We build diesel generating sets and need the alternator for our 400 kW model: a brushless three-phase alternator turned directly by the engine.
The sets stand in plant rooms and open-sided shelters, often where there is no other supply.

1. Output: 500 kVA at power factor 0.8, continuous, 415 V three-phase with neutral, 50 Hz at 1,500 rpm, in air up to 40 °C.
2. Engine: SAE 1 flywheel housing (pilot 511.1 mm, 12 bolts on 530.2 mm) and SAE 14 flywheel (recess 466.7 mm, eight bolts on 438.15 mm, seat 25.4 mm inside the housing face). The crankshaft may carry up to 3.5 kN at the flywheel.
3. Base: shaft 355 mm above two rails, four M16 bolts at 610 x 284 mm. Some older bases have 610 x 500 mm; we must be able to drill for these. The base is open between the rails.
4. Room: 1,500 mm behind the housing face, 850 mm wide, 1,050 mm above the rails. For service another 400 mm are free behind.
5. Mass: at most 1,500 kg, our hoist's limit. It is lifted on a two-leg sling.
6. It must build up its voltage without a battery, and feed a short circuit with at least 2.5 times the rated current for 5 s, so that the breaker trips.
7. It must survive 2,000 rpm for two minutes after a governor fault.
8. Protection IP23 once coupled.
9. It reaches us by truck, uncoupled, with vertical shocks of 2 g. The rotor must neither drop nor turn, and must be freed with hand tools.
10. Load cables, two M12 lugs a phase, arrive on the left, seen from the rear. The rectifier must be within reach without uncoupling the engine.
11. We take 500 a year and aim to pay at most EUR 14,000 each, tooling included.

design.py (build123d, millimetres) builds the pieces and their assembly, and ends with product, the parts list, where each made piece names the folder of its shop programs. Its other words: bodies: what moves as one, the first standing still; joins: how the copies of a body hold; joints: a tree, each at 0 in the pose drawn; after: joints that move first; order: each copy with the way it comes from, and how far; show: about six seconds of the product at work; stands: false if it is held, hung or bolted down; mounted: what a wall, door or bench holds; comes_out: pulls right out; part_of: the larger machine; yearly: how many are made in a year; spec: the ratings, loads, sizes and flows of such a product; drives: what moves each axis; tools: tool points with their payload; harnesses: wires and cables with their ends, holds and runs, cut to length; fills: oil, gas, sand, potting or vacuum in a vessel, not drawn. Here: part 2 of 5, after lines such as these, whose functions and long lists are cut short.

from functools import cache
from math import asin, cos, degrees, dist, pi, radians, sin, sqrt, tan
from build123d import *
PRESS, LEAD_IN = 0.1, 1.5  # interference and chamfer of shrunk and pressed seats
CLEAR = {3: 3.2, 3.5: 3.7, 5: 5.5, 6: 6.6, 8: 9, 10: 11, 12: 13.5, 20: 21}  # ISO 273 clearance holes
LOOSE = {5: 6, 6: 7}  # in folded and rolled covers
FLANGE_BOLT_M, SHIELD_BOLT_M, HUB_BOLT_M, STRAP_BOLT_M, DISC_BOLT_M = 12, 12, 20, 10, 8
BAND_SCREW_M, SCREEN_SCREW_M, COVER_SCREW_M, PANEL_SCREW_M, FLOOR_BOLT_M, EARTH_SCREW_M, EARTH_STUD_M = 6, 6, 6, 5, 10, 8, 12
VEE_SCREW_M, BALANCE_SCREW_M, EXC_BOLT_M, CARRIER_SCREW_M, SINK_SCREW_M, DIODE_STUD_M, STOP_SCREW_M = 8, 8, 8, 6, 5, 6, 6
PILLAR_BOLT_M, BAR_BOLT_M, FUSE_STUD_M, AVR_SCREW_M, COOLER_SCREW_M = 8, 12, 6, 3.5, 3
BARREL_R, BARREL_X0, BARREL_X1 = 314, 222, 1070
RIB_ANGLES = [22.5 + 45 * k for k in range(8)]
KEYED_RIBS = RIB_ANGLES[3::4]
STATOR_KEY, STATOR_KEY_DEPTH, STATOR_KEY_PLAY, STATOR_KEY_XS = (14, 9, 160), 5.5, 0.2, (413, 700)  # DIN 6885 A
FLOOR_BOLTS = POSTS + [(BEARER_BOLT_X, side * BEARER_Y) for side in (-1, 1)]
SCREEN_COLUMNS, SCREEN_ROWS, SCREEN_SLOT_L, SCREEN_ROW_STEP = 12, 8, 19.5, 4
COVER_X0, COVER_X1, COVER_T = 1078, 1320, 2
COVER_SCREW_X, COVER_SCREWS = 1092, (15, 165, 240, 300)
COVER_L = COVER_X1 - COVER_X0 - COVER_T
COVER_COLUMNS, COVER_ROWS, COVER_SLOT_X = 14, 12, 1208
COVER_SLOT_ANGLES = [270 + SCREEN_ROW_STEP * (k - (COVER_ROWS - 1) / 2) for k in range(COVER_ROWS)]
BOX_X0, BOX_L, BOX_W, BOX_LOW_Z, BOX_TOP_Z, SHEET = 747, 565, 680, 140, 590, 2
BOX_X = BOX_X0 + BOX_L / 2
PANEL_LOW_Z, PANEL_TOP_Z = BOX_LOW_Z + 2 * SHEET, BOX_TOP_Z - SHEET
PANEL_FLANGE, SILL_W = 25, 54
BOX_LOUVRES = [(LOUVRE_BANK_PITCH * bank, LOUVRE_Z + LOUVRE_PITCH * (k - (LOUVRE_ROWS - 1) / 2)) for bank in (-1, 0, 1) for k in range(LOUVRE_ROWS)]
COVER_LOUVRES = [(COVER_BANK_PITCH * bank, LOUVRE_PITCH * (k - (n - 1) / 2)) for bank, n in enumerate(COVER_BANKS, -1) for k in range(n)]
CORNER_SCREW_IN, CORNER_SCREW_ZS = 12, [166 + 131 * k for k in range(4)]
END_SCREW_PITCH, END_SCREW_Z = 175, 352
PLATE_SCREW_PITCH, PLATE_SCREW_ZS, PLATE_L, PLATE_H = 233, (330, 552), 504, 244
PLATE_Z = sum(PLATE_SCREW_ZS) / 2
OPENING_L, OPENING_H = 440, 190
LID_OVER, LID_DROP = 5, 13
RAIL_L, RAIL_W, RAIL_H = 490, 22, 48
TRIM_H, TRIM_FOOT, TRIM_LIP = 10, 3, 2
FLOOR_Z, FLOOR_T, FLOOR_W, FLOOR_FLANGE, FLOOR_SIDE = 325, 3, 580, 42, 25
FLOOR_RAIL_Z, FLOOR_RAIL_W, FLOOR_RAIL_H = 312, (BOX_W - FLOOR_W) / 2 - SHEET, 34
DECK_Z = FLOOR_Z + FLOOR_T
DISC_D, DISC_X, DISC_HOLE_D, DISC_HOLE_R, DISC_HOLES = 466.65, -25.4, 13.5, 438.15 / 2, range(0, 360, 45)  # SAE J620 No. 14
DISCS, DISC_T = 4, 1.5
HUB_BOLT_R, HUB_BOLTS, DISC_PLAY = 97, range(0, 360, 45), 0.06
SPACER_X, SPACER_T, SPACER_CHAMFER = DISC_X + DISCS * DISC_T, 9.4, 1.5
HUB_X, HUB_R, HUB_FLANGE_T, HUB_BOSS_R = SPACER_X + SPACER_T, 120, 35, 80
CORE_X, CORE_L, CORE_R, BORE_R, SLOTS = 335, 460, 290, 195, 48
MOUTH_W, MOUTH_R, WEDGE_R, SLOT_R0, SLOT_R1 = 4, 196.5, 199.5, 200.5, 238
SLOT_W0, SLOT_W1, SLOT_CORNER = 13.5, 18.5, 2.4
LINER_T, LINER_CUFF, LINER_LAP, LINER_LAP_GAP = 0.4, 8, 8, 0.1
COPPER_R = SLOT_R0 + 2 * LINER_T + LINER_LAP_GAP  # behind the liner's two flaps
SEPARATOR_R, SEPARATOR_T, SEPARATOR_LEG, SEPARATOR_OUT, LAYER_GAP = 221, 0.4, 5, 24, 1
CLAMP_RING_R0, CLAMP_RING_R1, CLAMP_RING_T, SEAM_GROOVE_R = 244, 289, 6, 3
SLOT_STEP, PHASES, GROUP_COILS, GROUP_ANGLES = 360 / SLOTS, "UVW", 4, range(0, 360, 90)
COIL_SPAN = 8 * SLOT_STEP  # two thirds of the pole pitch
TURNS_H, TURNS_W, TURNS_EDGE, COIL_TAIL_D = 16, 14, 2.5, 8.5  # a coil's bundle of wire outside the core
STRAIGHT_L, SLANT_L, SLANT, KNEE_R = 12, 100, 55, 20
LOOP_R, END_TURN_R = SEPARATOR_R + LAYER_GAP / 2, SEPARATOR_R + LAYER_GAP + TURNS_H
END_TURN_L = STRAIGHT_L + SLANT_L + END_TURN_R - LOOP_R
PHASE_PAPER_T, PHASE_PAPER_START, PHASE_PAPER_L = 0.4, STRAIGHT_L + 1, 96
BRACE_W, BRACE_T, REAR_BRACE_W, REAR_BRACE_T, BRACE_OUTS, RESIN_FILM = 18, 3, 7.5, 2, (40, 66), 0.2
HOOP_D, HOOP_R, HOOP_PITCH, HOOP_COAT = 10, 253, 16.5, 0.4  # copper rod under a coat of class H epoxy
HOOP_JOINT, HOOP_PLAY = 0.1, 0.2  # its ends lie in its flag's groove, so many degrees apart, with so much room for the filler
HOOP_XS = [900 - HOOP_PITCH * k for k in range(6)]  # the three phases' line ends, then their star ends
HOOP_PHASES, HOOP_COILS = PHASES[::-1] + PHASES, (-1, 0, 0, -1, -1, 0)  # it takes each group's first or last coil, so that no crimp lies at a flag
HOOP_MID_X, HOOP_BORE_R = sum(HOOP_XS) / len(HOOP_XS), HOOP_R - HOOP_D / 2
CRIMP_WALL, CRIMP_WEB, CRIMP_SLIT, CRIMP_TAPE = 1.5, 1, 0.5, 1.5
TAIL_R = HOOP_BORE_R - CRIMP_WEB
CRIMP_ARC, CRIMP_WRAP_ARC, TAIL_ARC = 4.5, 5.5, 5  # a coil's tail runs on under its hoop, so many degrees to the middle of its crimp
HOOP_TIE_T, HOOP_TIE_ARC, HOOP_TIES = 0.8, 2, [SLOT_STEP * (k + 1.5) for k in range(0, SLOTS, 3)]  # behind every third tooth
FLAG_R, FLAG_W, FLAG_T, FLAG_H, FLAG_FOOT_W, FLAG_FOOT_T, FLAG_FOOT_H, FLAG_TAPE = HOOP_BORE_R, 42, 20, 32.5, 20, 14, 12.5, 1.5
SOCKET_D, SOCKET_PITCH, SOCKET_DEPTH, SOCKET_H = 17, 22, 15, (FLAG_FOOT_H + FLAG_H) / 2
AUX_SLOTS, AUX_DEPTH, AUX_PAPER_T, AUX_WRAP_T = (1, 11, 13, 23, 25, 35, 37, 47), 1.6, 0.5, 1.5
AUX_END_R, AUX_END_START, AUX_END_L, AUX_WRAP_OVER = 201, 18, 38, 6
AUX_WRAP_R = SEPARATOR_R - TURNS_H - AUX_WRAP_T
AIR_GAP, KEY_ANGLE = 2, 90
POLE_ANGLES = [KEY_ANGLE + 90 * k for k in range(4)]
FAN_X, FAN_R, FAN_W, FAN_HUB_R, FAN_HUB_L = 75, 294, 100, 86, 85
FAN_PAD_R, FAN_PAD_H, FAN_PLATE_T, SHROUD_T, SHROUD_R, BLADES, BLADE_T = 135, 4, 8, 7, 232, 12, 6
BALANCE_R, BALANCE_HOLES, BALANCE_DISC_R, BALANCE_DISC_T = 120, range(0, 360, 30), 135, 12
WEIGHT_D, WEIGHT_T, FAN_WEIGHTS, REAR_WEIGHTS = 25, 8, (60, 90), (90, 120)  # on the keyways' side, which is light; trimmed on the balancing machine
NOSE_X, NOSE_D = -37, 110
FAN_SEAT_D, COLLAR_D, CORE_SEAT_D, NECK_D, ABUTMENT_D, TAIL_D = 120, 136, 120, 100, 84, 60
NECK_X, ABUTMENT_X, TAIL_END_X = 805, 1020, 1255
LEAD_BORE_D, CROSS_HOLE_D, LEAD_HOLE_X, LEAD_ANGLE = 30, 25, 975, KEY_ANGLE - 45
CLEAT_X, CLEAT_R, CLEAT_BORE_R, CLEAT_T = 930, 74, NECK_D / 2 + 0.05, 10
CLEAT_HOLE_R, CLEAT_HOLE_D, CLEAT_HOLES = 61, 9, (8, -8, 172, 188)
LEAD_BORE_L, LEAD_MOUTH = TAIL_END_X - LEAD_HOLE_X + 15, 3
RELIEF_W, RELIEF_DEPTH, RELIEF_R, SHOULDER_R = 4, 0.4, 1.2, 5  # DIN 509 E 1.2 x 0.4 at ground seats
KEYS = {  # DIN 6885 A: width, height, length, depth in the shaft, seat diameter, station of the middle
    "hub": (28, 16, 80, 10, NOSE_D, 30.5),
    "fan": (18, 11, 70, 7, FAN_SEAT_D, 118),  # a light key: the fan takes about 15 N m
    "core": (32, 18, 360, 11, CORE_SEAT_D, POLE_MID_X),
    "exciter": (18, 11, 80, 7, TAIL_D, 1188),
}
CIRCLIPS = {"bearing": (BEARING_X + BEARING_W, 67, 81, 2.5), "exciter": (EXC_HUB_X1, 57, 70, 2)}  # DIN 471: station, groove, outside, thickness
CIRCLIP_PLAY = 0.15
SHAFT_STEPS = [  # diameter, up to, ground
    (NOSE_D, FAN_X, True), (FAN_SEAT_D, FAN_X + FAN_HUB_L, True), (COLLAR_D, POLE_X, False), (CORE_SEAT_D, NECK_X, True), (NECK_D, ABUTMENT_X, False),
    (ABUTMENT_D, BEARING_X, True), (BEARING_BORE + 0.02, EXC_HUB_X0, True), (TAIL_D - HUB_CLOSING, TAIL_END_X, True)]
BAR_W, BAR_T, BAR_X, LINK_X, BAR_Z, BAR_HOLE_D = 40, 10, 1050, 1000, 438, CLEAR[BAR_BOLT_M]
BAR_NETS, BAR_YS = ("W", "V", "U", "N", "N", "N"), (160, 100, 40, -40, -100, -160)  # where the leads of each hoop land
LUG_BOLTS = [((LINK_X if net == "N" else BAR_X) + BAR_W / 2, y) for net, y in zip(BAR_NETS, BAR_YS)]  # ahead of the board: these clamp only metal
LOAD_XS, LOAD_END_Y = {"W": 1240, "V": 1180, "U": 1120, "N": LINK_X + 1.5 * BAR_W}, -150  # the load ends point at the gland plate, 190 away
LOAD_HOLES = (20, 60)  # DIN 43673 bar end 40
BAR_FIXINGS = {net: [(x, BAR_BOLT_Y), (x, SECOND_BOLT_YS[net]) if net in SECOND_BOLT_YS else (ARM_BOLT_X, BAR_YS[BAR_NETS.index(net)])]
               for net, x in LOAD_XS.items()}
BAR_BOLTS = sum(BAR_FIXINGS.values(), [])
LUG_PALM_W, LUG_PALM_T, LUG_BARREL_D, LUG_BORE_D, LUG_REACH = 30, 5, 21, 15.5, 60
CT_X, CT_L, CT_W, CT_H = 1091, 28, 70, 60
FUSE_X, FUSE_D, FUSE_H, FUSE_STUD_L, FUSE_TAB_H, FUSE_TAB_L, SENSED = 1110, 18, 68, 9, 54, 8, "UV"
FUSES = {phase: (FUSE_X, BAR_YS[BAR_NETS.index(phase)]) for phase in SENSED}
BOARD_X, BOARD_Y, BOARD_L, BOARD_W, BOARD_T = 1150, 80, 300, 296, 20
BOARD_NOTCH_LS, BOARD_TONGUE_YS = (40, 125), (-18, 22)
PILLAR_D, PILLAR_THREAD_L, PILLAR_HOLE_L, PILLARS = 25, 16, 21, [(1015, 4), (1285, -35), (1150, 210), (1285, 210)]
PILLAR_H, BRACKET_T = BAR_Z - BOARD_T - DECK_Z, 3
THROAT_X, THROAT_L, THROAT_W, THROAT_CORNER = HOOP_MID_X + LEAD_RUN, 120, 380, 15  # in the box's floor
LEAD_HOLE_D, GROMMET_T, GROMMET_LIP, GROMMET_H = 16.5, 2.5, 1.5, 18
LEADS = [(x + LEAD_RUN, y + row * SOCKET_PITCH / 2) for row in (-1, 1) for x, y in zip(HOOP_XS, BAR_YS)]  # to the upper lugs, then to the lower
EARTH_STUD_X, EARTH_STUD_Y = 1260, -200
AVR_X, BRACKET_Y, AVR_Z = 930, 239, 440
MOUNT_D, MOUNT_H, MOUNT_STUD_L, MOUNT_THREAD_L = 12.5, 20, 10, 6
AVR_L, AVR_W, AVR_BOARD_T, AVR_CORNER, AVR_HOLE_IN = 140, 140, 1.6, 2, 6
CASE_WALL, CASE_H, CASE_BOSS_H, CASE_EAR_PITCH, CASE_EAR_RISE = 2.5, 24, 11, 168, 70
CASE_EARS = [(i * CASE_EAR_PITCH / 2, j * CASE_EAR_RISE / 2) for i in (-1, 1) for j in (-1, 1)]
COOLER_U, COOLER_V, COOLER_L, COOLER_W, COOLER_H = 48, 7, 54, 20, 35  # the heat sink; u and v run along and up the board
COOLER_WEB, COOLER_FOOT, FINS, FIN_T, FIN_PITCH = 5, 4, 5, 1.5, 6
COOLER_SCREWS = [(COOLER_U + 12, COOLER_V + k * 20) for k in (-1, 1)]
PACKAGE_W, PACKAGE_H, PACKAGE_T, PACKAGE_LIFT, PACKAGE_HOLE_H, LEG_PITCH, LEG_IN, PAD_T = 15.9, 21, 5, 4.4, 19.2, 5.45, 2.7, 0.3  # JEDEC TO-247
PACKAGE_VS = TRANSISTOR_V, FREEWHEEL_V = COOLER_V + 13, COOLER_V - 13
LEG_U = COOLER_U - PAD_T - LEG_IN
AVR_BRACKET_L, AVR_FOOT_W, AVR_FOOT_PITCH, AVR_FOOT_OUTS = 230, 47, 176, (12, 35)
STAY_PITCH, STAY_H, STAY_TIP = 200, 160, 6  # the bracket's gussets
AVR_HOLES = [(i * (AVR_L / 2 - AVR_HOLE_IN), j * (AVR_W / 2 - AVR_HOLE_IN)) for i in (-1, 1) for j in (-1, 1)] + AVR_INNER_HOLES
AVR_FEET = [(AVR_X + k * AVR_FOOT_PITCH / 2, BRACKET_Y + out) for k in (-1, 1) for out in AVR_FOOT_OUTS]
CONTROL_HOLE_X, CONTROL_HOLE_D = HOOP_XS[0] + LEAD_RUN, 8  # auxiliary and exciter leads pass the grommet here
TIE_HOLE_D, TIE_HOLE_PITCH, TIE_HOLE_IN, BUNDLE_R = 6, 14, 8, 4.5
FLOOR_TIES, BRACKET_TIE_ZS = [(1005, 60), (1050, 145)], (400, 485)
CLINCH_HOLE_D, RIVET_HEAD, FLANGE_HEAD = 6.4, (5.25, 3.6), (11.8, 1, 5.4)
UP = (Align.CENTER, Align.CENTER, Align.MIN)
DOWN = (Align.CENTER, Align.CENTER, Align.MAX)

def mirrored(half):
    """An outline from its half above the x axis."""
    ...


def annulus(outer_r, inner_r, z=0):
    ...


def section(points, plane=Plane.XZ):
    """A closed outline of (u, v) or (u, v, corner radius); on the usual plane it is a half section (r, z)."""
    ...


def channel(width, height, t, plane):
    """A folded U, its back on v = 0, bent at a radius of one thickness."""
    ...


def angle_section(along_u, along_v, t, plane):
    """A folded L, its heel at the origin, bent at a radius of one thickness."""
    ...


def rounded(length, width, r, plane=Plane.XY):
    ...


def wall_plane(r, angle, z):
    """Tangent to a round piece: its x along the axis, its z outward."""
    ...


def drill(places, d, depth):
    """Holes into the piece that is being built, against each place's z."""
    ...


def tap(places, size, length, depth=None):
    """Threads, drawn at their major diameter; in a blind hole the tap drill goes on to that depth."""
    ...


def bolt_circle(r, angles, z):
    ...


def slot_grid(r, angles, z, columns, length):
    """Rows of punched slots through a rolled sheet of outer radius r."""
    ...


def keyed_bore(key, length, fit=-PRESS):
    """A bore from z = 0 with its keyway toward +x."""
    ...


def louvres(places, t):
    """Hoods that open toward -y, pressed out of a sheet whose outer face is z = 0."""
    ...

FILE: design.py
def make_cover_shell():
    with BuildPart() as p:
        extrude(annulus(BARREL_R, BARREL_R - COVER_T), COVER_L)
        slot_grid(BARREL_R, COVER_SLOT_ANGLES, COVER_SLOT_X - COVER_X0, COVER_COLUMNS, SCREEN_SLOT_L)
        drill([wall_plane(BARREL_R + 1, a, COVER_SCREW_X - COVER_X0) for a in COVER_SCREWS], LOOSE[COVER_SCREW_M], COVER_T + 2)
    return p.part


def make_cover_end():
    with BuildPart() as p:
        Cylinder(BARREL_R, COVER_T, align=DOWN)
        louvres(COVER_LOUVRES, COVER_T)
    return p.part


# ---- Terminal box: a wall's outer face is z = 0, and its y is the height above the shaft ----

def make_end_panel():
    width, inward = BOX_W - 2 * SHEET, Plane((0, PANEL_LOW_Z, 0), x_dir=(1, 0, 0), z_dir=(0, 1, 0))
    with BuildPart() as p:
        extrude(channel(width, PANEL_FLANGE, SHEET, inward), PANEL_TOP_Z - PANEL_LOW_Z, dir=(0, 1, 0))
        drill([(0, 0, 0)], 2 * (BARREL_R + TRIM_FOOT), SHEET)
        louvres(BOX_LOUVRES, SHEET)
        drill([(END_SCREW_PITCH * k, END_SCREW_Z) for k in (-1, 0, 1)], LOOSE[PANEL_SCREW_M], SHEET)
        drill([Plane((side * width / 2, z, -CORNER_SCREW_IN), z_dir=(side, 0, 0)) for side in (-1, 1) for z in CORNER_SCREW_ZS], CLINCH_HOLE_D, SHEET)
    return p.part


def make_side_panel():
    heel = Plane((0, BOX_LOW_Z, 0), x_dir=(0, 0, -1), z_dir=(1, 0, 0))
    with BuildPart() as p:
        extrude(angle_section(SILL_W, PANEL_TOP_Z - BOX_LOW_Z, SHEET, heel), BOX_L / 2, both=True)
        extrude(rounded(OPENING_L, OPENING_H, 10, Plane((0, PLATE_Z, 0))), -SHEET, mode=Mode.SUBTRACT)
        drill([(side * (BOX_L / 2 - CORNER_SCREW_IN), z) for side in (-1, 1) for z in CORNER_SCREW_ZS], LOOSE[PANEL_SCREW_M], SHEET)
        drill([(PLATE_SCREW_PITCH * k, z) for k in (-1, 0, 1) for z in PLATE_SCREW_ZS], LOOSE[PANEL_SCREW_M], SHEET)
    return p.part


def make_side_plate():  # the near one is drilled on site for the load cables' glands; the far one opens on the regulator
    with BuildPart() as p:
        extrude(rounded(PLATE_L, PLATE_H, 3), SHEET)
        drill([(PLATE_SCREW_PITCH * k, z - PLATE_Z, SHEET) for k in (-1, 0, 1) for z in PLATE_SCREW_ZS], LOOSE[PANEL_SCREW_M], SHEET)
    return p.part


def make_lid():
    """Built on its back, as it is folded."""
    length, width = BOX_L + 2 * LID_OVER, BOX_W + 2 * LID_OVER
    with BuildPart() as p:
        extrude(channel(length, LID_DROP, SHEET, Plane.XZ), width / 2 - 2 * SHEET, both=True)
        extrude(channel(width, LID_DROP, SHEET, Plane.YZ), length / 2 - 2 * SHEET, both=True)
    return p.part


def make_lid_rail():  # takes the side plate's upper screws; its heel is the origin
    with BuildPart() as p:
        extrude(angle_section(RAIL_H, RAIL_W, SHEET, Plane((0, 0, 0), x_dir=(0, -1, 0), z_dir=(1, 0, 0))), RAIL_L / 2, both=True)
        drill([(PLATE_SCREW_PITCH * k, PLATE_SCREW_ZS[1] - PANEL_TOP_Z) for k in (-1, 0, 1)], CLINCH_HOLE_D, SHEET)
    return p.part


def make_floor_rail():  # ties a side panel to the floor by the side plate's lower screws; its underside is z = 0 and +y is outward
    with BuildPart() as p:
        extrude(channel(FLOOR_RAIL_W, FLOOR_RAIL_H, SHEET, Plane.YZ), RAIL_L / 2, both=True)
        drill([Plane((PLATE_SCREW_PITCH * k, FLOOR_RAIL_W / 2, PLATE_SCREW_ZS[0] - FLOOR_RAIL_Z), z_dir=(0, 1, 0)) for k in (-1, 0, 1)],
              CLINCH_HOLE_D, SHEET)
    return p.part


def make_edge_trim():
    with BuildPart() as p:
        extrude(annulus(BARREL_R + TRIM_H, BARREL_R, TRIM_LIP), -SHEET - 2 * TRIM_LIP)
        extrude(annulus(BARREL_R + TRIM_H, BARREL_R + TRIM_FOOT), -SHEET, mode=Mode.SUBTRACT)
        split(bisect_by=Plane.ZX.offset(PANEL_LOW_Z))
    return p.part


def make_box_floor():  # its origin is the middle of its underside
    length = BOX_L - 2 * SHEET
    with BuildPart() as p:
        extrude(channel(length, FLOOR_FLANGE, FLOOR_T, Plane.XZ), FLOOR_W / 2 - 2 * FLOOR_T, both=True)
        extrude(channel(FLOOR_W, FLOOR_SIDE, FLOOR_T, Plane.YZ), length / 2 - 2 * FLOOR_T, both=True)
        extrude(rounded(THROAT_L, THROAT_W, THROAT_CORNER, Plane((THROAT_X - BOX_X, 0, 0))), FLOOR_T, mode=Mode.SUBTRACT)
        ties = [(x + k * TIE_HOLE_PITCH / 2, y) for x, y in FLOOR_TIES for k in (-1, 1)]
        for places, d in ((FLOOR_BOLTS, CLEAR[FLOOR_BOLT_M]), (ties, TIE_HOLE_D), (PILLARS, CLEAR[PILLAR_BOLT_M]), (AVR_FEET, CLINCH_HOLE_D),
                          ([(EARTH_STUD_X, EARTH_STUD_Y)], CLEAR[EARTH_STUD_M])):
            drill([(x - BOX_X, y, FLOOR_T) for x, y in places], d, FLOOR_T)
        drill([Plane((end * length / 2, END_SCREW_PITCH * k, END_SCREW_Z - FLOOR_Z), z_dir=(end, 0, 0))
               for end in (-1, 1) for k in (-1, 0, 1)], CLINCH_HOLE_D, FLOOR_T)
    return p.part


def make_lead_grommet():
    """A diaphragm on the floor with a sleeve that grips each lead; its skirt snaps through the floor's opening."""
    def outline(out, z):
        return rounded(THROAT_L + 2 * out, THROAT_W + 2 * out, THROAT_CORNER + out, Plane.XY.offset(z))
    top = FLOOR_T + GROMMET_H
    sleeves = {LEAD_HOLE_D: [(x - THROAT_X, y, top) for x, y in LEADS], CONTROL_HOLE_D: [(CONTROL_HOLE_X - THROAT_X, 0, top)]}
    with BuildPart() as p:
        extrude(outline(0, 0), FLOOR_T)
        extrude(outline(GROMMET_LIP, 0), -GROMMET_T, taper=35)
        extrude(outline(-GROMMET_T, FLOOR_T), -FLOOR_T - GROMMET_T, mode=Mode.SUBTRACT)
        extrude(outline(6, FLOOR_T), GROMMET_T)
        for d, places in sleeves.items():
            with Locations(*places):
                Cylinder(d / 2 + GROMMET_T, top - FLOOR_T, align=DOWN)
            drill(places, d, top)
    return p.part


# ---- Terminals and regulator ----

def pillar_ends():
    return [Plane.XY.reverse(), Plane.XY.offset(PILLAR_H)]


def make_board_pillar():
    with BuildPart() as p:
        Cylinder(PILLAR_D / 2, PILLAR_H, align=UP)
        tap(pillar_ends(), PILLAR_BOLT_M, PILLAR_THREAD_L, PILLAR_HOLE_L)
    return p.part


def make_terminal_board():  # notched for the lugs and the droop transformer
    u, v = BOARD_L / 2, BOARD_W / 2
    (near_u, far_u), (near_v, far_v) = [length - u for length in BOARD_NOTCH_LS], [y - BOARD_Y for y in BOARD_TONGUE_YS]
    corners = [(near_u, -v), (u, -v), (u, v), (far_u, v), (far_u, far_v), (-u, far_v), (-u, near_v), (near_u, near_v)]
    with BuildPart() as p:
        extrude(section([(*corner, 6) for corner in corners], Plane.XY), BOARD_T, dir=(0, 0, 1))
        for places, d in ((BAR_BOLTS, BAR_HOLE_D), (PILLARS, CLEAR[PILLAR_BOLT_M])):
            drill([(x - BOARD_X, y - BOARD_Y, BOARD_T) for x, y in places], d, BOARD_T)
    return p.part


def on_bar(net, places):
    """Places in the box as points on top of that net's bar, whose origin is the middle of its load end."""
    return [(x - LOAD_XS[net], y - LOAD_END_Y, BAR_T) for x, y in places]


def copper_bar(net, outline):
    """It takes the stator's lugs ahead of the board, and two load lugs back to back beside it."""
    with BuildPart() as p:
        extrude(section(outline, Plane.XY), BAR_T, dir=(0, 0, 1))
        drill([(0, from_end, BAR_T) for from_end in LOAD_HOLES], BAR_HOLE_D, BAR_T)
        drill(on_bar(net, BAR_FIXINGS[net] + [place for place, to in zip(LUG_BOLTS, BAR_NETS) if to == net]), BAR_HOLE_D, BAR_T)
        if net in FUSES:
            tap(on_bar(net, [FUSES[net]]), FUSE_STUD_M, BAR_T)
    return p.part


def terminal_bar(phase):
    """An L: the three lie one round the other, 20 apart."""
    half, front, run = BAR_W / 2, BAR_X - LOAD_XS[phase], BAR_YS[BAR_NETS.index(phase)] - LOAD_END_Y
    return copper_bar(phase, [(-half, 0, 2), (half, 0, 2), (half, run + half, 10), (front, run + half, 2), (front, run - half, 2), (-half, run - half, 5)])


def make_terminal_bar_u():
    return terminal_bar("U")


def make_terminal_bar_v():
    return terminal_bar("V")


def make_terminal_bar_w():
    return terminal_bar("W")


def make_star_link():  # joins the three star ends, and is the neutral's terminal
    half, front, end = BAR_W / 2, LINK_X - LOAD_XS["N"], -LOAD_END_Y
    near, far = BAR_YS[-1] - half - LOAD_END_Y, BAR_YS[BAR_NETS.index("N")] + half - LOAD_END_Y
    return copper_bar("N", [(-half, 0, 5), (half, 0, 2), (half, end, 2), (-half, end, 2), (-half, far, 5), (front, far, 2), (front, near, 2), (-half, near, 2)])


def make_sensing_fuse():
    """A holder that screws into the bar, so that no wire lies ahead of the fuse; its tab points to -x."""
    with BuildPart() as p:
        add(hexagon(FUSE_D + 1, 8))
        Cylinder(FUSE_STUD_M / 2, FUSE_STUD_L, align=DOWN)
        Cylinder(FUSE_D / 2, FUSE_H, align=UP)
        with Locations((0, 0, FUSE_TAB_H)):
            Box(FUSE_D / 2 + FUSE_TAB_L, 6.3, 0.8, align=(Align.MAX, Align.CENTER, Align.CENTER))
    return p.part


def make_lead_lug():
    """The palm lies on z = 0 round its hole; the barrel, filled by the crimped conductor, points to -x."""
    mouth = Plane((-LUG_REACH, 0, LUG_BARREL_D / 2), z_dir=(-1, 0, 0))
    with BuildPart() as p:
        extrude(rounded(LUG_PALM_W + 14, LUG_PALM_W, 8, Plane((-6, 0, 0))), LUG_PALM_T)
        with Locations(mouth):
            Cylinder(LUG_BARREL_D / 2 - 0.1, LUG_REACH - 20, align=DOWN)
        drill([mouth], LUG_BORE_D, 1)
        drill([(0, 0, LUG_PALM_T)], 13, LUG_PALM_T)
    return p.part


def make_droop_transformer():
    """The bar lies along +x on z = 0, in the window; a screw in the ear clamps it."""
    with BuildPart() as p:
        extrude(rounded(CT_W, CT_H, 12, Plane.YZ.shift_origin((0, 0, BAR_T / 2))), CT_L)
        with Locations((CT_L + 6, 0, BAR_T + 1)):
            Box(12, 16, 8, align=UP)
        Box(CT_L, BAR_W + 1, BAR_T + 1, align=(Align.MIN, Align.CENTER, Align.MIN), mode=Mode.SUBTRACT)
        drill([(CT_L + 6, 0, BAR_T + 9)], 5, 8)
    return p.part


def make_regulator_bracket():
    """Its heel is the origin; the upright's back is z = 0, and the foot lies under the regulator."""
    height = AVR_Z - DECK_Z
    with BuildPart() as p:
        heel = Plane((0, 0, 0), x_dir=(0, 0, 1), z_dir=(-1, 0, 0))
        extrude(angle_section(AVR_FOOT_W, BRACKET_T + STAY_H + STAY_TIP, BRACKET_T, heel), AVR_BRACKET_L / 2, both=True)
        drill([(u, height + v, BRACKET_T) for u, v in CASE_EARS], CLINCH_HOLE_D, BRACKET_T)
        drill([(TIE_HOLE_IN - AVR_BRACKET_L / 2, z - DECK_Z, BRACKET_T) for z in BRACKET_TIE_ZS], TIE_HOLE_D, BRACKET_T)
        drill([Plane((x - AVR_X, BRACKET_T, y - BRACKET_Y + BRACKET_T), z_dir=(0, 1, 0)) for x, y in AVR_FEET], CLEAR[PANEL_SCREW_M], BRACKET_T)
    return p.part


def make_bracket_gusset():  # its corner is cut off to clear the bracket's bend
    toe = AVR_FOOT_W - BRACKET_T
    with BuildPart() as p:
        outline = [(STAY_TIP, 0), (toe, 0), (toe, STAY_TIP), (STAY_TIP, STAY_H), (0, STAY_H), (0, STAY_TIP)]
        extrude(section(outline, Plane.XY), BRACKET_T / 2, both=True)
    return p.part


def make_regulator_case():  # a tray that is filled with resin to 3 over the board
    room_l, room_w = AVR_L + 3, AVR_W + 3
    rib = [(room_l / 2 + 1, 1), (room_l / 2 + 17, 1), (room_l / 2 + 17, CASE_WALL + 1), (room_l / 2 + 1, CASE_WALL + 9)]
    with BuildPart() as p:
        extrude(rounded(room_l + 2 * CASE_WALL, room_w + 2 * CASE_WALL, 5), CASE_H, taper=1)
        with BuildSketch():
            with GridLocations(0, CASE_EAR_RISE, 1, 2):
                RectangleRounded(CASE_EAR_PITCH + 16, 30, 6)
        extrude(amount=CASE_WALL)
        fillet(p.edges(Select.NEW).filter_by_position(Axis.Z, 1, CASE_H), 1.2)
        with BuildPart(mode=Mode.PRIVATE) as gusset:
            extrude(section(rib), 0.9, both=True)
            draft(gusset.faces().filter_by(Axis.Y), Plane.XY.offset(CASE_WALL), 1)
        with PolarLocations(0, 2), GridLocations(0, CASE_EAR_RISE, 1, 2), GridLocations(0, 22, 1, 2):
            add(gusset.part)
        fillet(p.edges(Select.NEW), 0.7)
        extrude(rounded(room_l, room_w, 2.5, Plane.XY.offset(CASE_H).reverse()), CASE_H - CASE_WALL, taper=1, mode=Mode.SUBTRACT)
        fillet(p.faces().sort_by_distance((0, 0, CASE_WALL))[0].edges(), 1.2)
        with Locations(*[(u, v, CASE_WALL) for u, v in AVR_HOLES]):
            Cone(3.7, 3.5, CASE_BOSS_H - CASE_WALL, align=UP)
        fillet(p.edges(Select.LAST).group_by(Axis.Z)[0], 0.8)
        drill([(u, v, CASE_BOSS_H) for u, v in AVR_HOLES], 2.8, CASE_BOSS_H - 1.8)
        drill([(u, v, CASE_WALL) for u, v in CASE_EARS], CLEAR[PANEL_SCREW_M], CASE_WALL)
    return p.part


def make_rubber_mount():  # a stud and a tapped insert, bonded to the ends of the rubber
    with BuildPart() as p:
        Cylinder(MOUNT_D / 2, MOUNT_H, align=UP)
        Cylinder(PANEL_SCREW_M / 2, MOUNT_STUD_L, align=DOWN)
        tap([(0, 0, MOUNT_H)], PANEL_SCREW_M, MOUNT_THREAD_L)
    return p.part


def make_regulator_board():
    with BuildPart() as p:
        extrude(rounded(AVR_L, AVR_W, AVR_CORNER), AVR_BOARD_T)
        drill([(u, v, AVR_BOARD_T) for u, v in AVR_HOLES], CLEAR[AVR_SCREW_M], AVR_BOARD_T)
        drill([(u, v, AVR_BOARD_T) for u, v in COOLER_SCREWS], CLEAR[COOLER_SCREW_M], AVR_BOARD_T)
        drill([(LEG_U, v + k * LEG_PITCH, AVR_BOARD_T) for v in PACKAGE_VS for k in (-1, 0, 1)], 1.5, AVR_BOARD_T)
    return p.part


def heat_sink_outline():
    """A comb that stands on its thick lowest fin; the web's flat face is at 0, and a bevel under it clears the live pads."""
    fins = [COOLER_H - FIN_PITCH * k for k in range(FINS)][::-1]
    comb = [point for top in fins for point in ((COOLER_WEB, top - FIN_T), (COOLER_W, top - FIN_T), (COOLER_W, top), (COOLER_WEB, top))]
    return [(0, 2), (3, 0), (COOLER_W, 0), (COOLER_W, COOLER_FOOT), (COOLER_WEB, COOLER_FOOT), *comb[:-1], (0, COOLER_H)]


def heat_sink_threads():
    """Places and lengths: two in the foot, two in the web."""
    return ([(Plane((u - COOLER_U, 0, v - COOLER_V), z_dir=(0, -1, 0)), COOLER_FOOT) for u, v in COOLER_SCREWS]
            + [(Plane((0, PACKAGE_HOLE_H, v - COOLER_V), z_dir=(-1, 0, 0)), COOLER_WEB) for v in PACKAGE_VS])


def make_heat_sink():
    with BuildPart() as p:
        extrude(section(heat_sink_outline(), Plane.XY), COOLER_L / 2, both=True)
        for place, length in heat_sink_threads():
            tap([place], COOLER_SCREW_M, length)
    return p.part


def make_power_package():  # TO-247
    """Its back lies on z = 0 round the screw hole; the legs point to -y and stand on their shoulders."""
    hanging = (Align.CENTER, Align.MAX, Align.CENTER)
    with BuildPart() as p:
        with Locations((0, PACKAGE_LIFT - PACKAGE_HOLE_H)):
            Box(PACKAGE_W, PACKAGE_H, PACKAGE_T, align=(Align.CENTER, Align.MIN, Align.MIN))
            with Locations(*[(k * LEG_PITCH, 0, LEG_IN) for k in (-1, 0, 1)]):
                Box(2.4, PACKAGE_LIFT, 0.6, align=hanging)
                Box(1.2, PACKAGE_LIFT + AVR_BOARD_T + 1.5, 0.6, align=hanging)
        drill([(0, 0, PACKAGE_T)], 3.6, PACKAGE_T)
    return p.part


def make_insulating_pad():
    with BuildPart() as p:
        extrude(rounded(20, 26, 1, Plane((0, -4, 0))), PAD_T)
        drill([(0, 0, PAD_T)], 3.1, PAD_T)
    return p.part


# ---- Stator: z = 0 is the core's drive-end face ----

def slot_half(r, inset=0):
    """Half the slot's width at that radius, drawn in by inset."""
    return (SLOT_W0 + (SLOT_W1 - SLOT_W0) * (r - SLOT_R0) / (SLOT_R1 - SLOT_R0)) / 2 - inset


def slot_floor(inset):
    return [(SLOT_R1 - inset, side * slot_half(SLOT_R1 - inset, inset), SLOT_CORNER - inset) for side in (-1, 1)]


def slot_room(inset=0, start=SLOT_R0, *corner):
    """The room of the slot on +x from that radius to its floor, drawn in by inset."""
    return section([(start, -slot_half(start, inset), *corner), *slot_floor(inset), (start, slot_half(start, inset), *corner)], Plane.XY)


def wedge_outline():
    return mirrored([(MOUTH_R, MOUTH_W / 2), (WEDGE_R, SLOT_W0 / 2), (SLOT_R0, SLOT_W0 / 2)])


def key_notches():
    width, height, _ = STATOR_KEY
    with BuildSketch() as s:
        with PolarLocations(CORE_R + STATOR_KEY_DEPTH - height - 2 * STATOR_KEY_PLAY, len(KEYED_RIBS), KEYED_RIBS[0]):
            Rectangle(height, width + STATOR_KEY_PLAY, align=(Align.MIN, Align.CENTER))
    return s.sketch


def make_stator_core():
    with BuildPart() as p:
        with BuildSketch(mode=Mode.PRIVATE) as slot:
            add([slot_room(), section(wedge_outline(), Plane.XY)])
            with Locations((MOUTH_R, 0)):
                Rectangle(4, MOUTH_W, align=(Align.MAX, Align.CENTER))
        with BuildSketch():
            Circle(CORE_R + PRESS / 2)
            Circle(BORE_R, mode=Mode.SUBTRACT)
            with PolarLocations(0, SLOTS):
                add(slot.sketch, mode=Mode.SUBTRACT)
            with PolarLocations(CORE_R, len(RIB_ANGLES)):  # the stack's weld seams lie in grooves between the ribs
                Circle(SEAM_GROOVE_R, mode=Mode.SUBTRACT)
            add(key_notches(), mode=Mode.SUBTRACT)
        extrude(amount=CORE_L)
    return p.part


def make_core_clamp_ring():  # welded to each end of the stack while it is under the press
    with BuildPart() as p:
        with BuildSketch():
            add(annulus(CLAMP_RING_R1, CLAMP_RING_R0))
            add(key_notches(), mode=Mode.SUBTRACT)
        extrude(amount=CLAMP_RING_T)
    return p.part


def liner_line(inset=0):
    """So far within the liner's outer face: from the edge of the flap on the wedge, round the slot, to the edge of the flap on the copper."""
    first, last, fold = SLOT_R0 + inset, COPPER_R - LINER_T + inset, 2 * LINER_T - inset
    return [(first, LINER_LAP / 2), (first, -slot_half(first, inset), fold), *slot_floor(inset), (last, slot_half(last, inset), fold), (last, -LINER_LAP / 2)]


def make_slot_liner():  # its two flaps are folded over each other on the wire, and the wedge holds them down
    with BuildPart() as p:
        extrude(section(liner_line() + liner_line(LINER_T)[::-1], Plane.XY.offset(-LINER_CUFF)), CORE_L + 2 * LINER_CUFF, dir=(0, 0, 1))
    return p.part


def make_slot_wedge():
    with BuildPart() as p:
        with BuildSketch(Plane.XY.offset(-LINER_CUFF)):
            Polygon(*wedge_outline(), align=None)
        extrude(amount=CORE_L + 2 * LINER_CUFF)
    return p.part

def slot_layer(start, end):
    """Next to the liner's flaps its corners follow their folds."""
    with BuildSketch() as s:
        add(slot_room(LINER_T, start, LINER_T) if start == COPPER_R else slot_room(LINER_T, start))
        split(bisect_by=Plane.YZ.offset(end), keep=Keep.BOTTOM)
    return s.sketch


def separator_line(inset=0):
    """So far within the separator's outer face, from the edge of one leg to that of the other."""
    back, edge = SEPARATOR_R + inset, SEPARATOR_R + SEPARATOR_LEG
    half = [(edge, slot_half(edge, LINER_T + inset)), (back, slot_half(back, LINER_T + inset), 2 * SEPARATOR_T - inset)]
    return half + [(r, -v, *fold) for r, v, *fold in half[::-1]]


def outer_layer():
    """The room between the separator and the slot's floor."""
    return section([separator_line()[0], *separator_line(SEPARATOR_T), separator_line()[-1], *slot_floor(LINER_T)], Plane.XY)


def separator_tongue_w():
    return round(2 * slot_half(SEPARATOR_R, LINER_T + 2 * SEPARATOR_T), 1)


def make_slot_separator():  # a cap between the slot's two layers: its legs lap the liner, and its tongues the phase insulation by 11
    with BuildPart() as p:
        extrude(section(separator_line() + separator_line(SEPARATOR_T)[::-1], Plane.XY.offset(-STRAIGHT_L)), CORE_L + 2 * STRAIGHT_L, dir=(0, 0, 1))
        with Locations((SEPARATOR_R, 0, -SEPARATOR_OUT)):
            Box(SEPARATOR_T, separator_tongue_w(), CORE_L + 2 * SEPARATOR_OUT, align=(Align.MIN, Align.CENTER, Align.MIN))
    return p.part


def end_turns(outline, length):
    """Revolves an outline (r, distance from the core) at both ends of a core of that length."""
    revolve(section([(r, -out, *corner) for r, out, *corner in outline]), Axis.Z)
    revolve(section([(r, length + out, *corner) for r, out, *corner in outline]), Axis.Z)


def coil_section(place):
    with BuildSketch(place) as s:
        Rectangle(TURNS_H, TURNS_W)
        chamfer(s.vertices(), TURNS_EDGE)
    return s.sketch


def slant_angle(z):
    """How far round from its loop a coil's slanted arm lies, z beyond the straight ends."""
    return min(max(COIL_SPAN / 4 - degrees((z - SLANT_L / 2) * tan(radians(SLANT)) / LOOP_R), 0), COIL_SPAN / 2)


@cache
def coil_end():
    """From the inner layer of one slot and the outer layer of another, on z = 0, two arms slant to a loop over +x."""
    with BuildPart() as p:
        for side in (-1, 1):
            r = LOOP_R + side * (TURNS_H + LAYER_GAP) / 2
            root, tip, knees = Rot(0, 0, side * COIL_SPAN / 2) * Pos(r, 0, 0), Pos(r, 0, SLANT_L), []
            for place, way in ((root, -side), (tip, side)):
                hinge = Axis((0, way * KNEE_R, 0), (side, 0, 0)).located(place)
                revolve(coil_section(place), hinge, SLANT)
                knees.append(coil_section(place).rotate(hinge, SLANT))
            middle = Rot(0, 0, side * slant_angle(SLANT_L / 2)) * Pos(r, 0, SLANT_L / 2) * Rot(side * SLANT, 0, 0)
            loft([knees[0], coil_section(middle), knees[1]])
        revolve(coil_section(tip), Axis((LOOP_R, 0, SLANT_L), (0, -1, 0)), 180)
    return p.part


def coil_groups(phase):
    """For each pole, the slots whose inner layer belongs to that phase."""
    return [[(GROUP_COILS * (2 * PHASES.index(phase) + 3 * pole) + k) % SLOTS for k in range(GROUP_COILS)] for pole in range(len(POLE_ANGLES))]


def coil_tails(phase):
    """A group's first and last coil each rise to a hoop: its number, the angle at which the tail rises, and the way it runs on."""
    return [(k, SLOT_STEP * coil_groups(phase)[0][coil] + COIL_SPAN / 2 + slant_angle(x - CORE_X - CORE_L - STRAIGHT_L), (-1) ** k)
            for k, (x, of, coil) in enumerate(zip(HOOP_XS, HOOP_PHASES, HOOP_COILS)) if of == phase]


CRIMPS = sorted((k, turn + angle + way * TAIL_ARC, f"Main winding {phase}-{n}")  # hoop, angle, coil group
                for phase in PHASES for k, angle, way in coil_tails(phase) for n, turn in enumerate(GROUP_ANGLES, 1))


def round_crimp(build, arc):
    """The section at that distance round a hoop and the tail under it, half that arc short of +x."""
    with BuildSketch(Plane.XZ.rotated((0, 0, -arc / 2))) as s:
        with Locations(((HOOP_R + TAIL_R) / 2, 0)):
            SlotCenterToCenter(HOOP_R - TAIL_R, HOOP_D + 2 * build)
    return s.sketch


def pressed_tail():
    """The stripped wires of a tail, which the crimp presses half round."""
    with BuildSketch(Plane.XZ) as s:
        with Locations((TAIL_R, 0)):
            Circle(HOOP_D / 2)
            Rectangle(HOOP_D, HOOP_D, align=(Align.MIN, Align.CENTER), mode=Mode.SUBTRACT)
    return s.sketch


@cache
def coil_tail(way):
    """It rises on +x in a glass sleeve, and runs on under its hoop."""
    with BuildPart() as p:
        revolve(pressed_tail(), Axis((0, 0, 0), (0, 0, way)), TAIL_ARC + CRIMP_ARC / 2)
        with Locations(wall_plane(TAIL_R - HOOP_COAT, 0, 0)):
            Cylinder(COIL_TAIL_D / 2, TURNS_H, align=DOWN)
    return p.part


def in_slots(slots):
    return Locations(*[Rot(0, 0, SLOT_STEP * k) for k in slots])


def phase_winding(phase):
    """One of a phase's four parallel paths: a group of four lap coils in series, with a tail to each of the phase's two hoops."""
    slots = coil_groups(phase)[0]
    with BuildPart() as p:
        with BuildSketch(Plane.XY.offset(-STRAIGHT_L)):
            for k in slots:
                add(slot_layer(COPPER_R + (AUX_DEPTH + AUX_PAPER_T) * (k in AUX_SLOTS), SEPARATOR_R).rotate(Axis.Z, SLOT_STEP * k))
                add(outer_layer().rotate(Axis.Z, SLOT_STEP * k + COIL_SPAN))
        extrude(amount=CORE_L + 2 * STRAIGHT_L)
        rear = Rot(0, 0, COIL_SPAN / 2) * Pos(0, 0, CORE_L + STRAIGHT_L) * coil_end()
        with in_slots(slots):
            add([rear, rear.mirror(Plane.XY.offset(CORE_L / 2))])
        with in_slots(slots[1:]):  # the wire runs on from coil to coil
            with Locations(wall_plane(LOOP_R, (COIL_SPAN - SLOT_STEP) / 2, CORE_L + END_TURN_L - TURNS_H / 2)):
                Cylinder(COIL_TAIL_D / 2, radians(SLOT_STEP) * LOOP_R - TURNS_W / 2, rotation=(90, 0, 0))
        add([Rot(0, 0, angle) * Pos(0, 0, HOOP_XS[k] - CORE_X) * coil_tail(way) for k, angle, way in coil_tails(phase)])
    return p.part


def make_main_winding_u():
    return phase_winding("U")


def make_main_winding_v():
    return phase_winding("V")


def make_main_winding_w():
    return phase_winding("W")


def hoop_section():
    with BuildSketch(Plane.XZ) as s:
        with Locations((HOOP_R, 0)):
            Circle(HOOP_D / 2)
    return s.sketch


def make_connection_hoop():  # joins the four paths of a phase; its ends meet on +x
    with BuildPart() as p:
        revolve(hoop_section().rotate(Axis.Z, HOOP_JOINT / 2), Axis.Z, 360 - HOOP_JOINT)
    return p.part


def make_tail_crimp():  # an E-tap, as its two grooves are pressed shut round hoop and tail
    with BuildPart() as p:
        revolve(round_crimp(CRIMP_WALL, CRIMP_ARC), Axis.Z, CRIMP_ARC)
        for groove, r in ((hoop_section(), HOOP_R), (pressed_tail(), TAIL_R - CRIMP_WEB)):
            revolve(groove.rotate(Axis.Z, -CRIMP_ARC), Axis.Z, 2 * CRIMP_ARC, mode=Mode.SUBTRACT)
            extrude(annulus(r, r - CRIMP_SLIT), -HOOP_D, mode=Mode.SUBTRACT)
    return p.part


def make_crimp_wrap():  # mica and glass tape, from the tail's sleeve over the crimp to the hoop's coat
    with BuildPart() as p:
        revolve(round_crimp(CRIMP_WALL + CRIMP_TAPE, CRIMP_WRAP_ARC), Axis.Z, CRIMP_WRAP_ARC)
        revolve(round_crimp(HOOP_COAT, CRIMP_WRAP_ARC), Axis.Z, CRIMP_WRAP_ARC, mode=Mode.SUBTRACT)
        revolve(round_crimp(CRIMP_WALL, CRIMP_ARC), Axis.Z, CRIMP_ARC, mode=Mode.SUBTRACT)
    return p.part


def flag_outline(tape=0):
    half = [(FLAG_FOOT_T / 2 + tape, -tape), (FLAG_T / 2 + tape, FLAG_FOOT_H - tape / 2), (FLAG_T / 2 + tape, FLAG_H + tape)]
    return half + [(-u, v) for u, v in half[::-1]]


def flag_body(tape=0):
    """A head on a narrow foot, which lifts it clear of the next hoops."""
    with BuildPart() as p:
        extrude(section(flag_outline(tape)), FLAG_W / 2 + tape, both=True)
        with Locations((0, 0, -tape)), GridLocations(0, FLAG_FOOT_W + FLAG_W + 2 * tape, 1, 2):
            Box(2 * FLAG_T, FLAG_W, FLAG_FOOT_H, align=UP, mode=Mode.SUBTRACT)
    return p.part


def flag_sockets(tape=0):
    """They open to the rear, so that the leads lie within the core's outline while the stator is pressed into the frame."""
    return [Plane((FLAG_T / 2 + tape, k * SOCKET_PITCH / 2, SOCKET_H), z_dir=(1, 0, 0)) for k in (-1, 1)]


def make_hoop_flag():  # both ends of a hoop are brazed into its foot and two main leads into its head, in one heat on the bench
    with BuildPart() as p:
        add(flag_body())
        drill(flag_sockets(), SOCKET_D, SOCKET_DEPTH)
        extrude(rounded(HOOP_D + HOOP_PLAY, 2 * HOOP_D, HOOP_D / 2, Plane.XZ), FLAG_FOOT_W / 2, both=True, mode=Mode.SUBTRACT)
    return p.part


def make_flag_wrap():  # mica and glass tape, from the hoop up to the leads' insulation
    with BuildPart() as p:
        add(flag_body(FLAG_TAPE))
        add(flag_body(), mode=Mode.SUBTRACT)
        drill(flag_sockets(FLAG_TAPE), SOCKET_D, FLAG_TAPE)
        drill([Plane((0, FLAG_W / 2, HOOP_D / 2), z_dir=(0, 1, 0))], HOOP_D + 2 * HOOP_COAT, FLAG_W)
    return p.part


def make_phase_insulation():  # between the two layers of the end turns, where the phases cross
    return ring(2 * (SEPARATOR_R + LAYER_GAP - PHASE_PAPER_T), 2 * (SEPARATOR_R + LAYER_GAP), PHASE_PAPER_L)


def make_stator_band():  # resin-glass tape that braces the front end turns against a short circuit
    return ring(2 * END_TURN_R, 2 * (END_TURN_R + BRACE_T), BRACE_W)


def make_rear_stator_band():  # resin-glass roving between two hoops: it braces the rear end turns, and the hoops' pads bed on it
    return ring(2 * (END_TURN_R + RESIN_FILM), 2 * (END_TURN_R + REAR_BRACE_T), REAR_BRACE_W)


def make_hoop_tie():  # with a resin-soaked felt pad that keeps the hoops apart, and off the end turns
    """Glass tape round hoops, end turns and auxiliary winding; it passes between two coils at the core and between two loops at the tip."""
    core, top = CORE_X + CORE_L - HOOP_MID_X, HOOP_R + HOOP_D / 2
    root, tip = core + LINER_CUFF, HOOP_XS[0] - HOOP_MID_X + HOOP_D / 2
    bound = section([(AUX_END_R, root, 3), (top, root, HOOP_D / 2), (top, tip, HOOP_D / 2), (SEPARATOR_R - TURNS_H, tip, 3),
                     (AUX_END_R, core + AUX_END_L + 2, 20)], Plane.XY)
    with BuildPart() as p:
        with BuildSketch(Plane.XZ.rotated((0, 0, -HOOP_TIE_ARC / 2))):
            add(bound)
            offset(amount=HOOP_TIE_T)
            add(bound, mode=Mode.SUBTRACT)
            with Locations((top, 0)):
                Rectangle(top - END_TURN_R - REAR_BRACE_T, HOOP_XS[0] - HOOP_XS[-1], align=(Align.MAX, Align.CENTER))
            with Locations(*[(HOOP_R, x - HOOP_MID_X) for x in HOOP_XS]):
                Circle((HOOP_D + RESIN_FILM) / 2, mode=Mode.SUBTRACT)
        revolve(axis=Axis.Z, revolution_arc=HOOP_TIE_ARC)
    return p.part


def make_auxiliary_winding():
    with BuildPart() as p:
        with BuildSketch(Plane.XY.offset(4 - AUX_END_L)):
            with in_slots(AUX_SLOTS):
                add(slot_layer(COPPER_R, COPPER_R + AUX_DEPTH))
        extrude(amount=CORE_L + 2 * (AUX_END_L - 4))
        end_turns([(AUX_END_R, AUX_END_START), (AUX_WRAP_R, AUX_END_START), (AUX_WRAP_R, AUX_END_L), (AUX_END_R, AUX_END_L)], CORE_L)
    return p.part


def auxiliary_separator_outline():
    return slot_layer(COPPER_R + AUX_DEPTH, COPPER_R + AUX_DEPTH + AUX_PAPER_T)


def make_auxiliary_separator():  # between the auxiliary and the main winding in their slot
    with BuildPart() as p:
        with BuildSketch(Plane.XY.offset(-AUX_END_START)):
            add(auxiliary_separator_outline())
        extrude(amount=CORE_L + 2 * AUX_END_START)
    return p.part


def make_auxiliary_wrap():  # between their end turns; it laps the separators
    return ring(2 * AUX_WRAP_R, 2 * (AUX_WRAP_R + AUX_WRAP_T), AUX_END_L - AUX_END_START + 2 * AUX_WRAP_OVER)


# ---- Rotor ----

def shaft_profile():
    """Each step ends in a chamfer, or at a shoulder in a radius or, if it is ground, a relief."""
    def end_of(d, x, inward, beyond, ground):
        r = d / 2
        if d > beyond:
            return [(r - 1, x), (r, x + inward)]
        if ground:
            return [(r - RELIEF_DEPTH, x, RELIEF_R), (r - RELIEF_DEPTH, x + inward * (RELIEF_W - 1.5)), (r, x + inward * RELIEF_W)]
        return [(r, x, SHOULDER_R)]
    steps = [(0, NOSE_X, False), *SHAFT_STEPS, (0, None, False)]
    return [point for (before, start, _), (d, end, ground), (after, *_) in zip(steps, steps[1:], steps[2:])
            for point in end_of(d, start, 1, before, ground) + end_of(d, end, -1, after, ground)[::-1]]


def centre_hole():
    return [(6, NOSE_X), (2.5, NOSE_X + 6), (2.5, NOSE_X + 12.5), (0, NOSE_X + 14)]  # for a 60 degree centre


def cross_hole():
    return wall_plane(NECK_D / 2, LEAD_ANGLE - KEY_ANGLE, LEAD_HOLE_X)


def make_shaft():  # its z is the station x
    with BuildPart() as p:
        revolve(section([*centre_hole()[::-1], *shaft_profile(), (0, TAIL_END_X)], Plane.YZ), Axis.Z)
        for x, groove_d, outer_d, t in CIRCLIPS.values():
            extrude(annulus(outer_d / 2, groove_d / 2, x), t + CIRCLIP_PLAY, mode=Mode.SUBTRACT)
        for width, _, length, depth, seat_d, x in KEYS.values():
            with BuildSketch(wall_plane(seat_d / 2 - depth, 0, x)):
                SlotOverall(length, width)
            extrude(amount=depth + 1, mode=Mode.SUBTRACT)
        with Locations((0, 0, TAIL_END_X)):  # the field leads pass under the bearing
            CounterSinkHole(LEAD_BORE_D / 2, LEAD_BORE_D / 2 + LEAD_MOUTH, LEAD_BORE_L, 90)
        with Locations(cross_hole()):
            CounterSinkHole(CROSS_HOLE_D / 2, CROSS_HOLE_D / 2 + LEAD_MOUTH, NECK_D / 2, 90)
    return p.part


def make_parallel_key(width, height, length):
    with BuildPart() as p:
        with BuildSketch():
            SlotOverall(length, width)
        extrude(amount=height)
    return p.part


def lead_in_profile(d, z, way):
    """A chamfer at the mouth of a bore that opens toward way along z."""
    return [(d / 2, z - LEAD_IN * way), (d / 2 + LEAD_IN, z)]


def lead_in(d, z, way):
    revolve(section([(0, z - (d / 2 + LEAD_IN) * way), (d / 2 + LEAD_IN, z), (0, z)], Plane.YZ), Axis.Z, mode=Mode.SUBTRACT)


def hub_profile():
    length = FAN_X - HUB_X
    return [(HUB_R - 1, 0), (HUB_R, 1), (HUB_R, HUB_FLANGE_T - 1), (HUB_R - 1, HUB_FLANGE_T), (HUB_BOSS_R, HUB_FLANGE_T, 5),
            (HUB_BOSS_R, length - 1), (HUB_BOSS_R - 1, length)]


def make_coupling_hub():
    length = FAN_X - HUB_X
    with BuildPart() as p:
        revolve(section([(0, 0), *hub_profile(), (0, length)]), Axis.Z)
        keyed_bore("hub", length)
        lead_in(NOSE_D - PRESS, length, 1)
        tap(bolt_circle(HUB_BOLT_R, HUB_BOLTS, HUB_FLANGE_T), HUB_BOLT_M, HUB_FLANGE_T)
    return p.part


def make_disc_spacer():
    with BuildPart() as p:
        extrude(annulus(HUB_R, NOSE_D / 2 + 0.25), SPACER_T)
        chamfer(p.edges().group_by(Axis.Z)[0].sort_by(SortBy.RADIUS)[-1], SPACER_CHAMFER)
        drill(bolt_circle(HUB_BOLT_R, HUB_BOLTS, SPACER_T), CLEAR[HUB_BOLT_M], SPACER_T)
    return p.part


def make_coupling_disc():
    with BuildPart() as p:
        extrude(annulus(DISC_D / 2, (NOSE_D + DISC_PLAY) / 2), DISC_T)
        drill(bolt_circle(HUB_BOLT_R, HUB_BOLTS, DISC_T), CLEAR[HUB_BOLT_M], DISC_T)
        drill(bolt_circle(DISC_HOLE_R, DISC_HOLES, DISC_T), DISC_HOLE_D, DISC_T)
    return p.part


def fan_body(rim_r):
    """Radial blades between a back plate and a shroud; a pad on the plate takes the balance weights."""
    floor, roof, far = FAN_PAD_H + FAN_PLATE_T, FAN_W - SHROUD_T, FAN_R + 20
    with BuildPart() as p:
        with BuildPart(mode=Mode.PRIVATE) as passage:
            room = [(FAN_HUB_R + 3, floor, 10), (far, floor), (far, roof), (SHROUD_R, roof, 4), (SHROUD_R, FAN_W + 20), (FAN_HUB_R - 1, FAN_W + 20)]
            revolve(section(room, Plane.XZ.rotated((0, 0, -180 / BLADES))), Axis.Z, 360 / BLADES)
            with PolarLocations(0, 2, -180 / BLADES, 720 / BLADES):
                Box(3 * far, BLADE_T, 3 * FAN_W, mode=Mode.SUBTRACT)
            fillet([edge for side in passage.faces().sort_by(Axis.Y)[::len(passage.faces()) - 1] for edge in side.edges()], 3)
        revolve(section([(0, 0), (FAN_PAD_R, 0), (FAN_PAD_R + FAN_PAD_H, FAN_PAD_H, 4), (rim_r, FAN_PAD_H), (rim_r, FAN_W),
                         (SHROUD_R - 12, FAN_W, 5), (SHROUD_R - 70, 25, 30), (FAN_HUB_R + 8, FAN_HUB_L, 5), (0, FAN_HUB_L)]), Axis.Z)
        with PolarLocations(0, BLADES):
            add(passage.part, mode=Mode.SUBTRACT)
    return p.part


def make_fan():
    with BuildPart() as p:
        add(fan_body(FAN_R))
        keyed_bore("fan", FAN_HUB_L)
        lead_in(FAN_SEAT_D - PRESS, FAN_HUB_L, 1)
        tap(bolt_circle(BALANCE_R, BALANCE_HOLES, FAN_PAD_H + FAN_PLATE_T), BALANCE_SCREW_M, FAN_PAD_H + FAN_PLATE_T)
    return p.part


def make_balance_disc():  # the rear balancing plane; the fan is the front one
    with BuildPart() as p:
        extrude(annulus(BALANCE_DISC_R, (ABUTMENT_D - PRESS) / 2), BALANCE_DISC_T)
        lead_in(ABUTMENT_D - PRESS, 0, -1)
        lead_in(ABUTMENT_D - PRESS, BALANCE_DISC_T, 1)
        tap(bolt_circle(BALANCE_R, BALANCE_HOLES, BALANCE_DISC_T), BALANCE_SCREW_M, BALANCE_DISC_T)
    return p.part


def make_balance_weight():
    return ring(CLEAR[BALANCE_SCREW_M], WEIGHT_D, WEIGHT_T)


def make_lead_cleat():  # holds each field lead in its own hole against its centrifugal force; two more balance these
    with BuildPart() as p:
        extrude(annulus(CLEAT_R, CLEAT_BORE_R), CLEAT_T)
        drill(bolt_circle(CLEAT_HOLE_R, CLEAT_HOLES, CLEAT_T), CLEAT_HOLE_D, CLEAT_T)
    return p.part
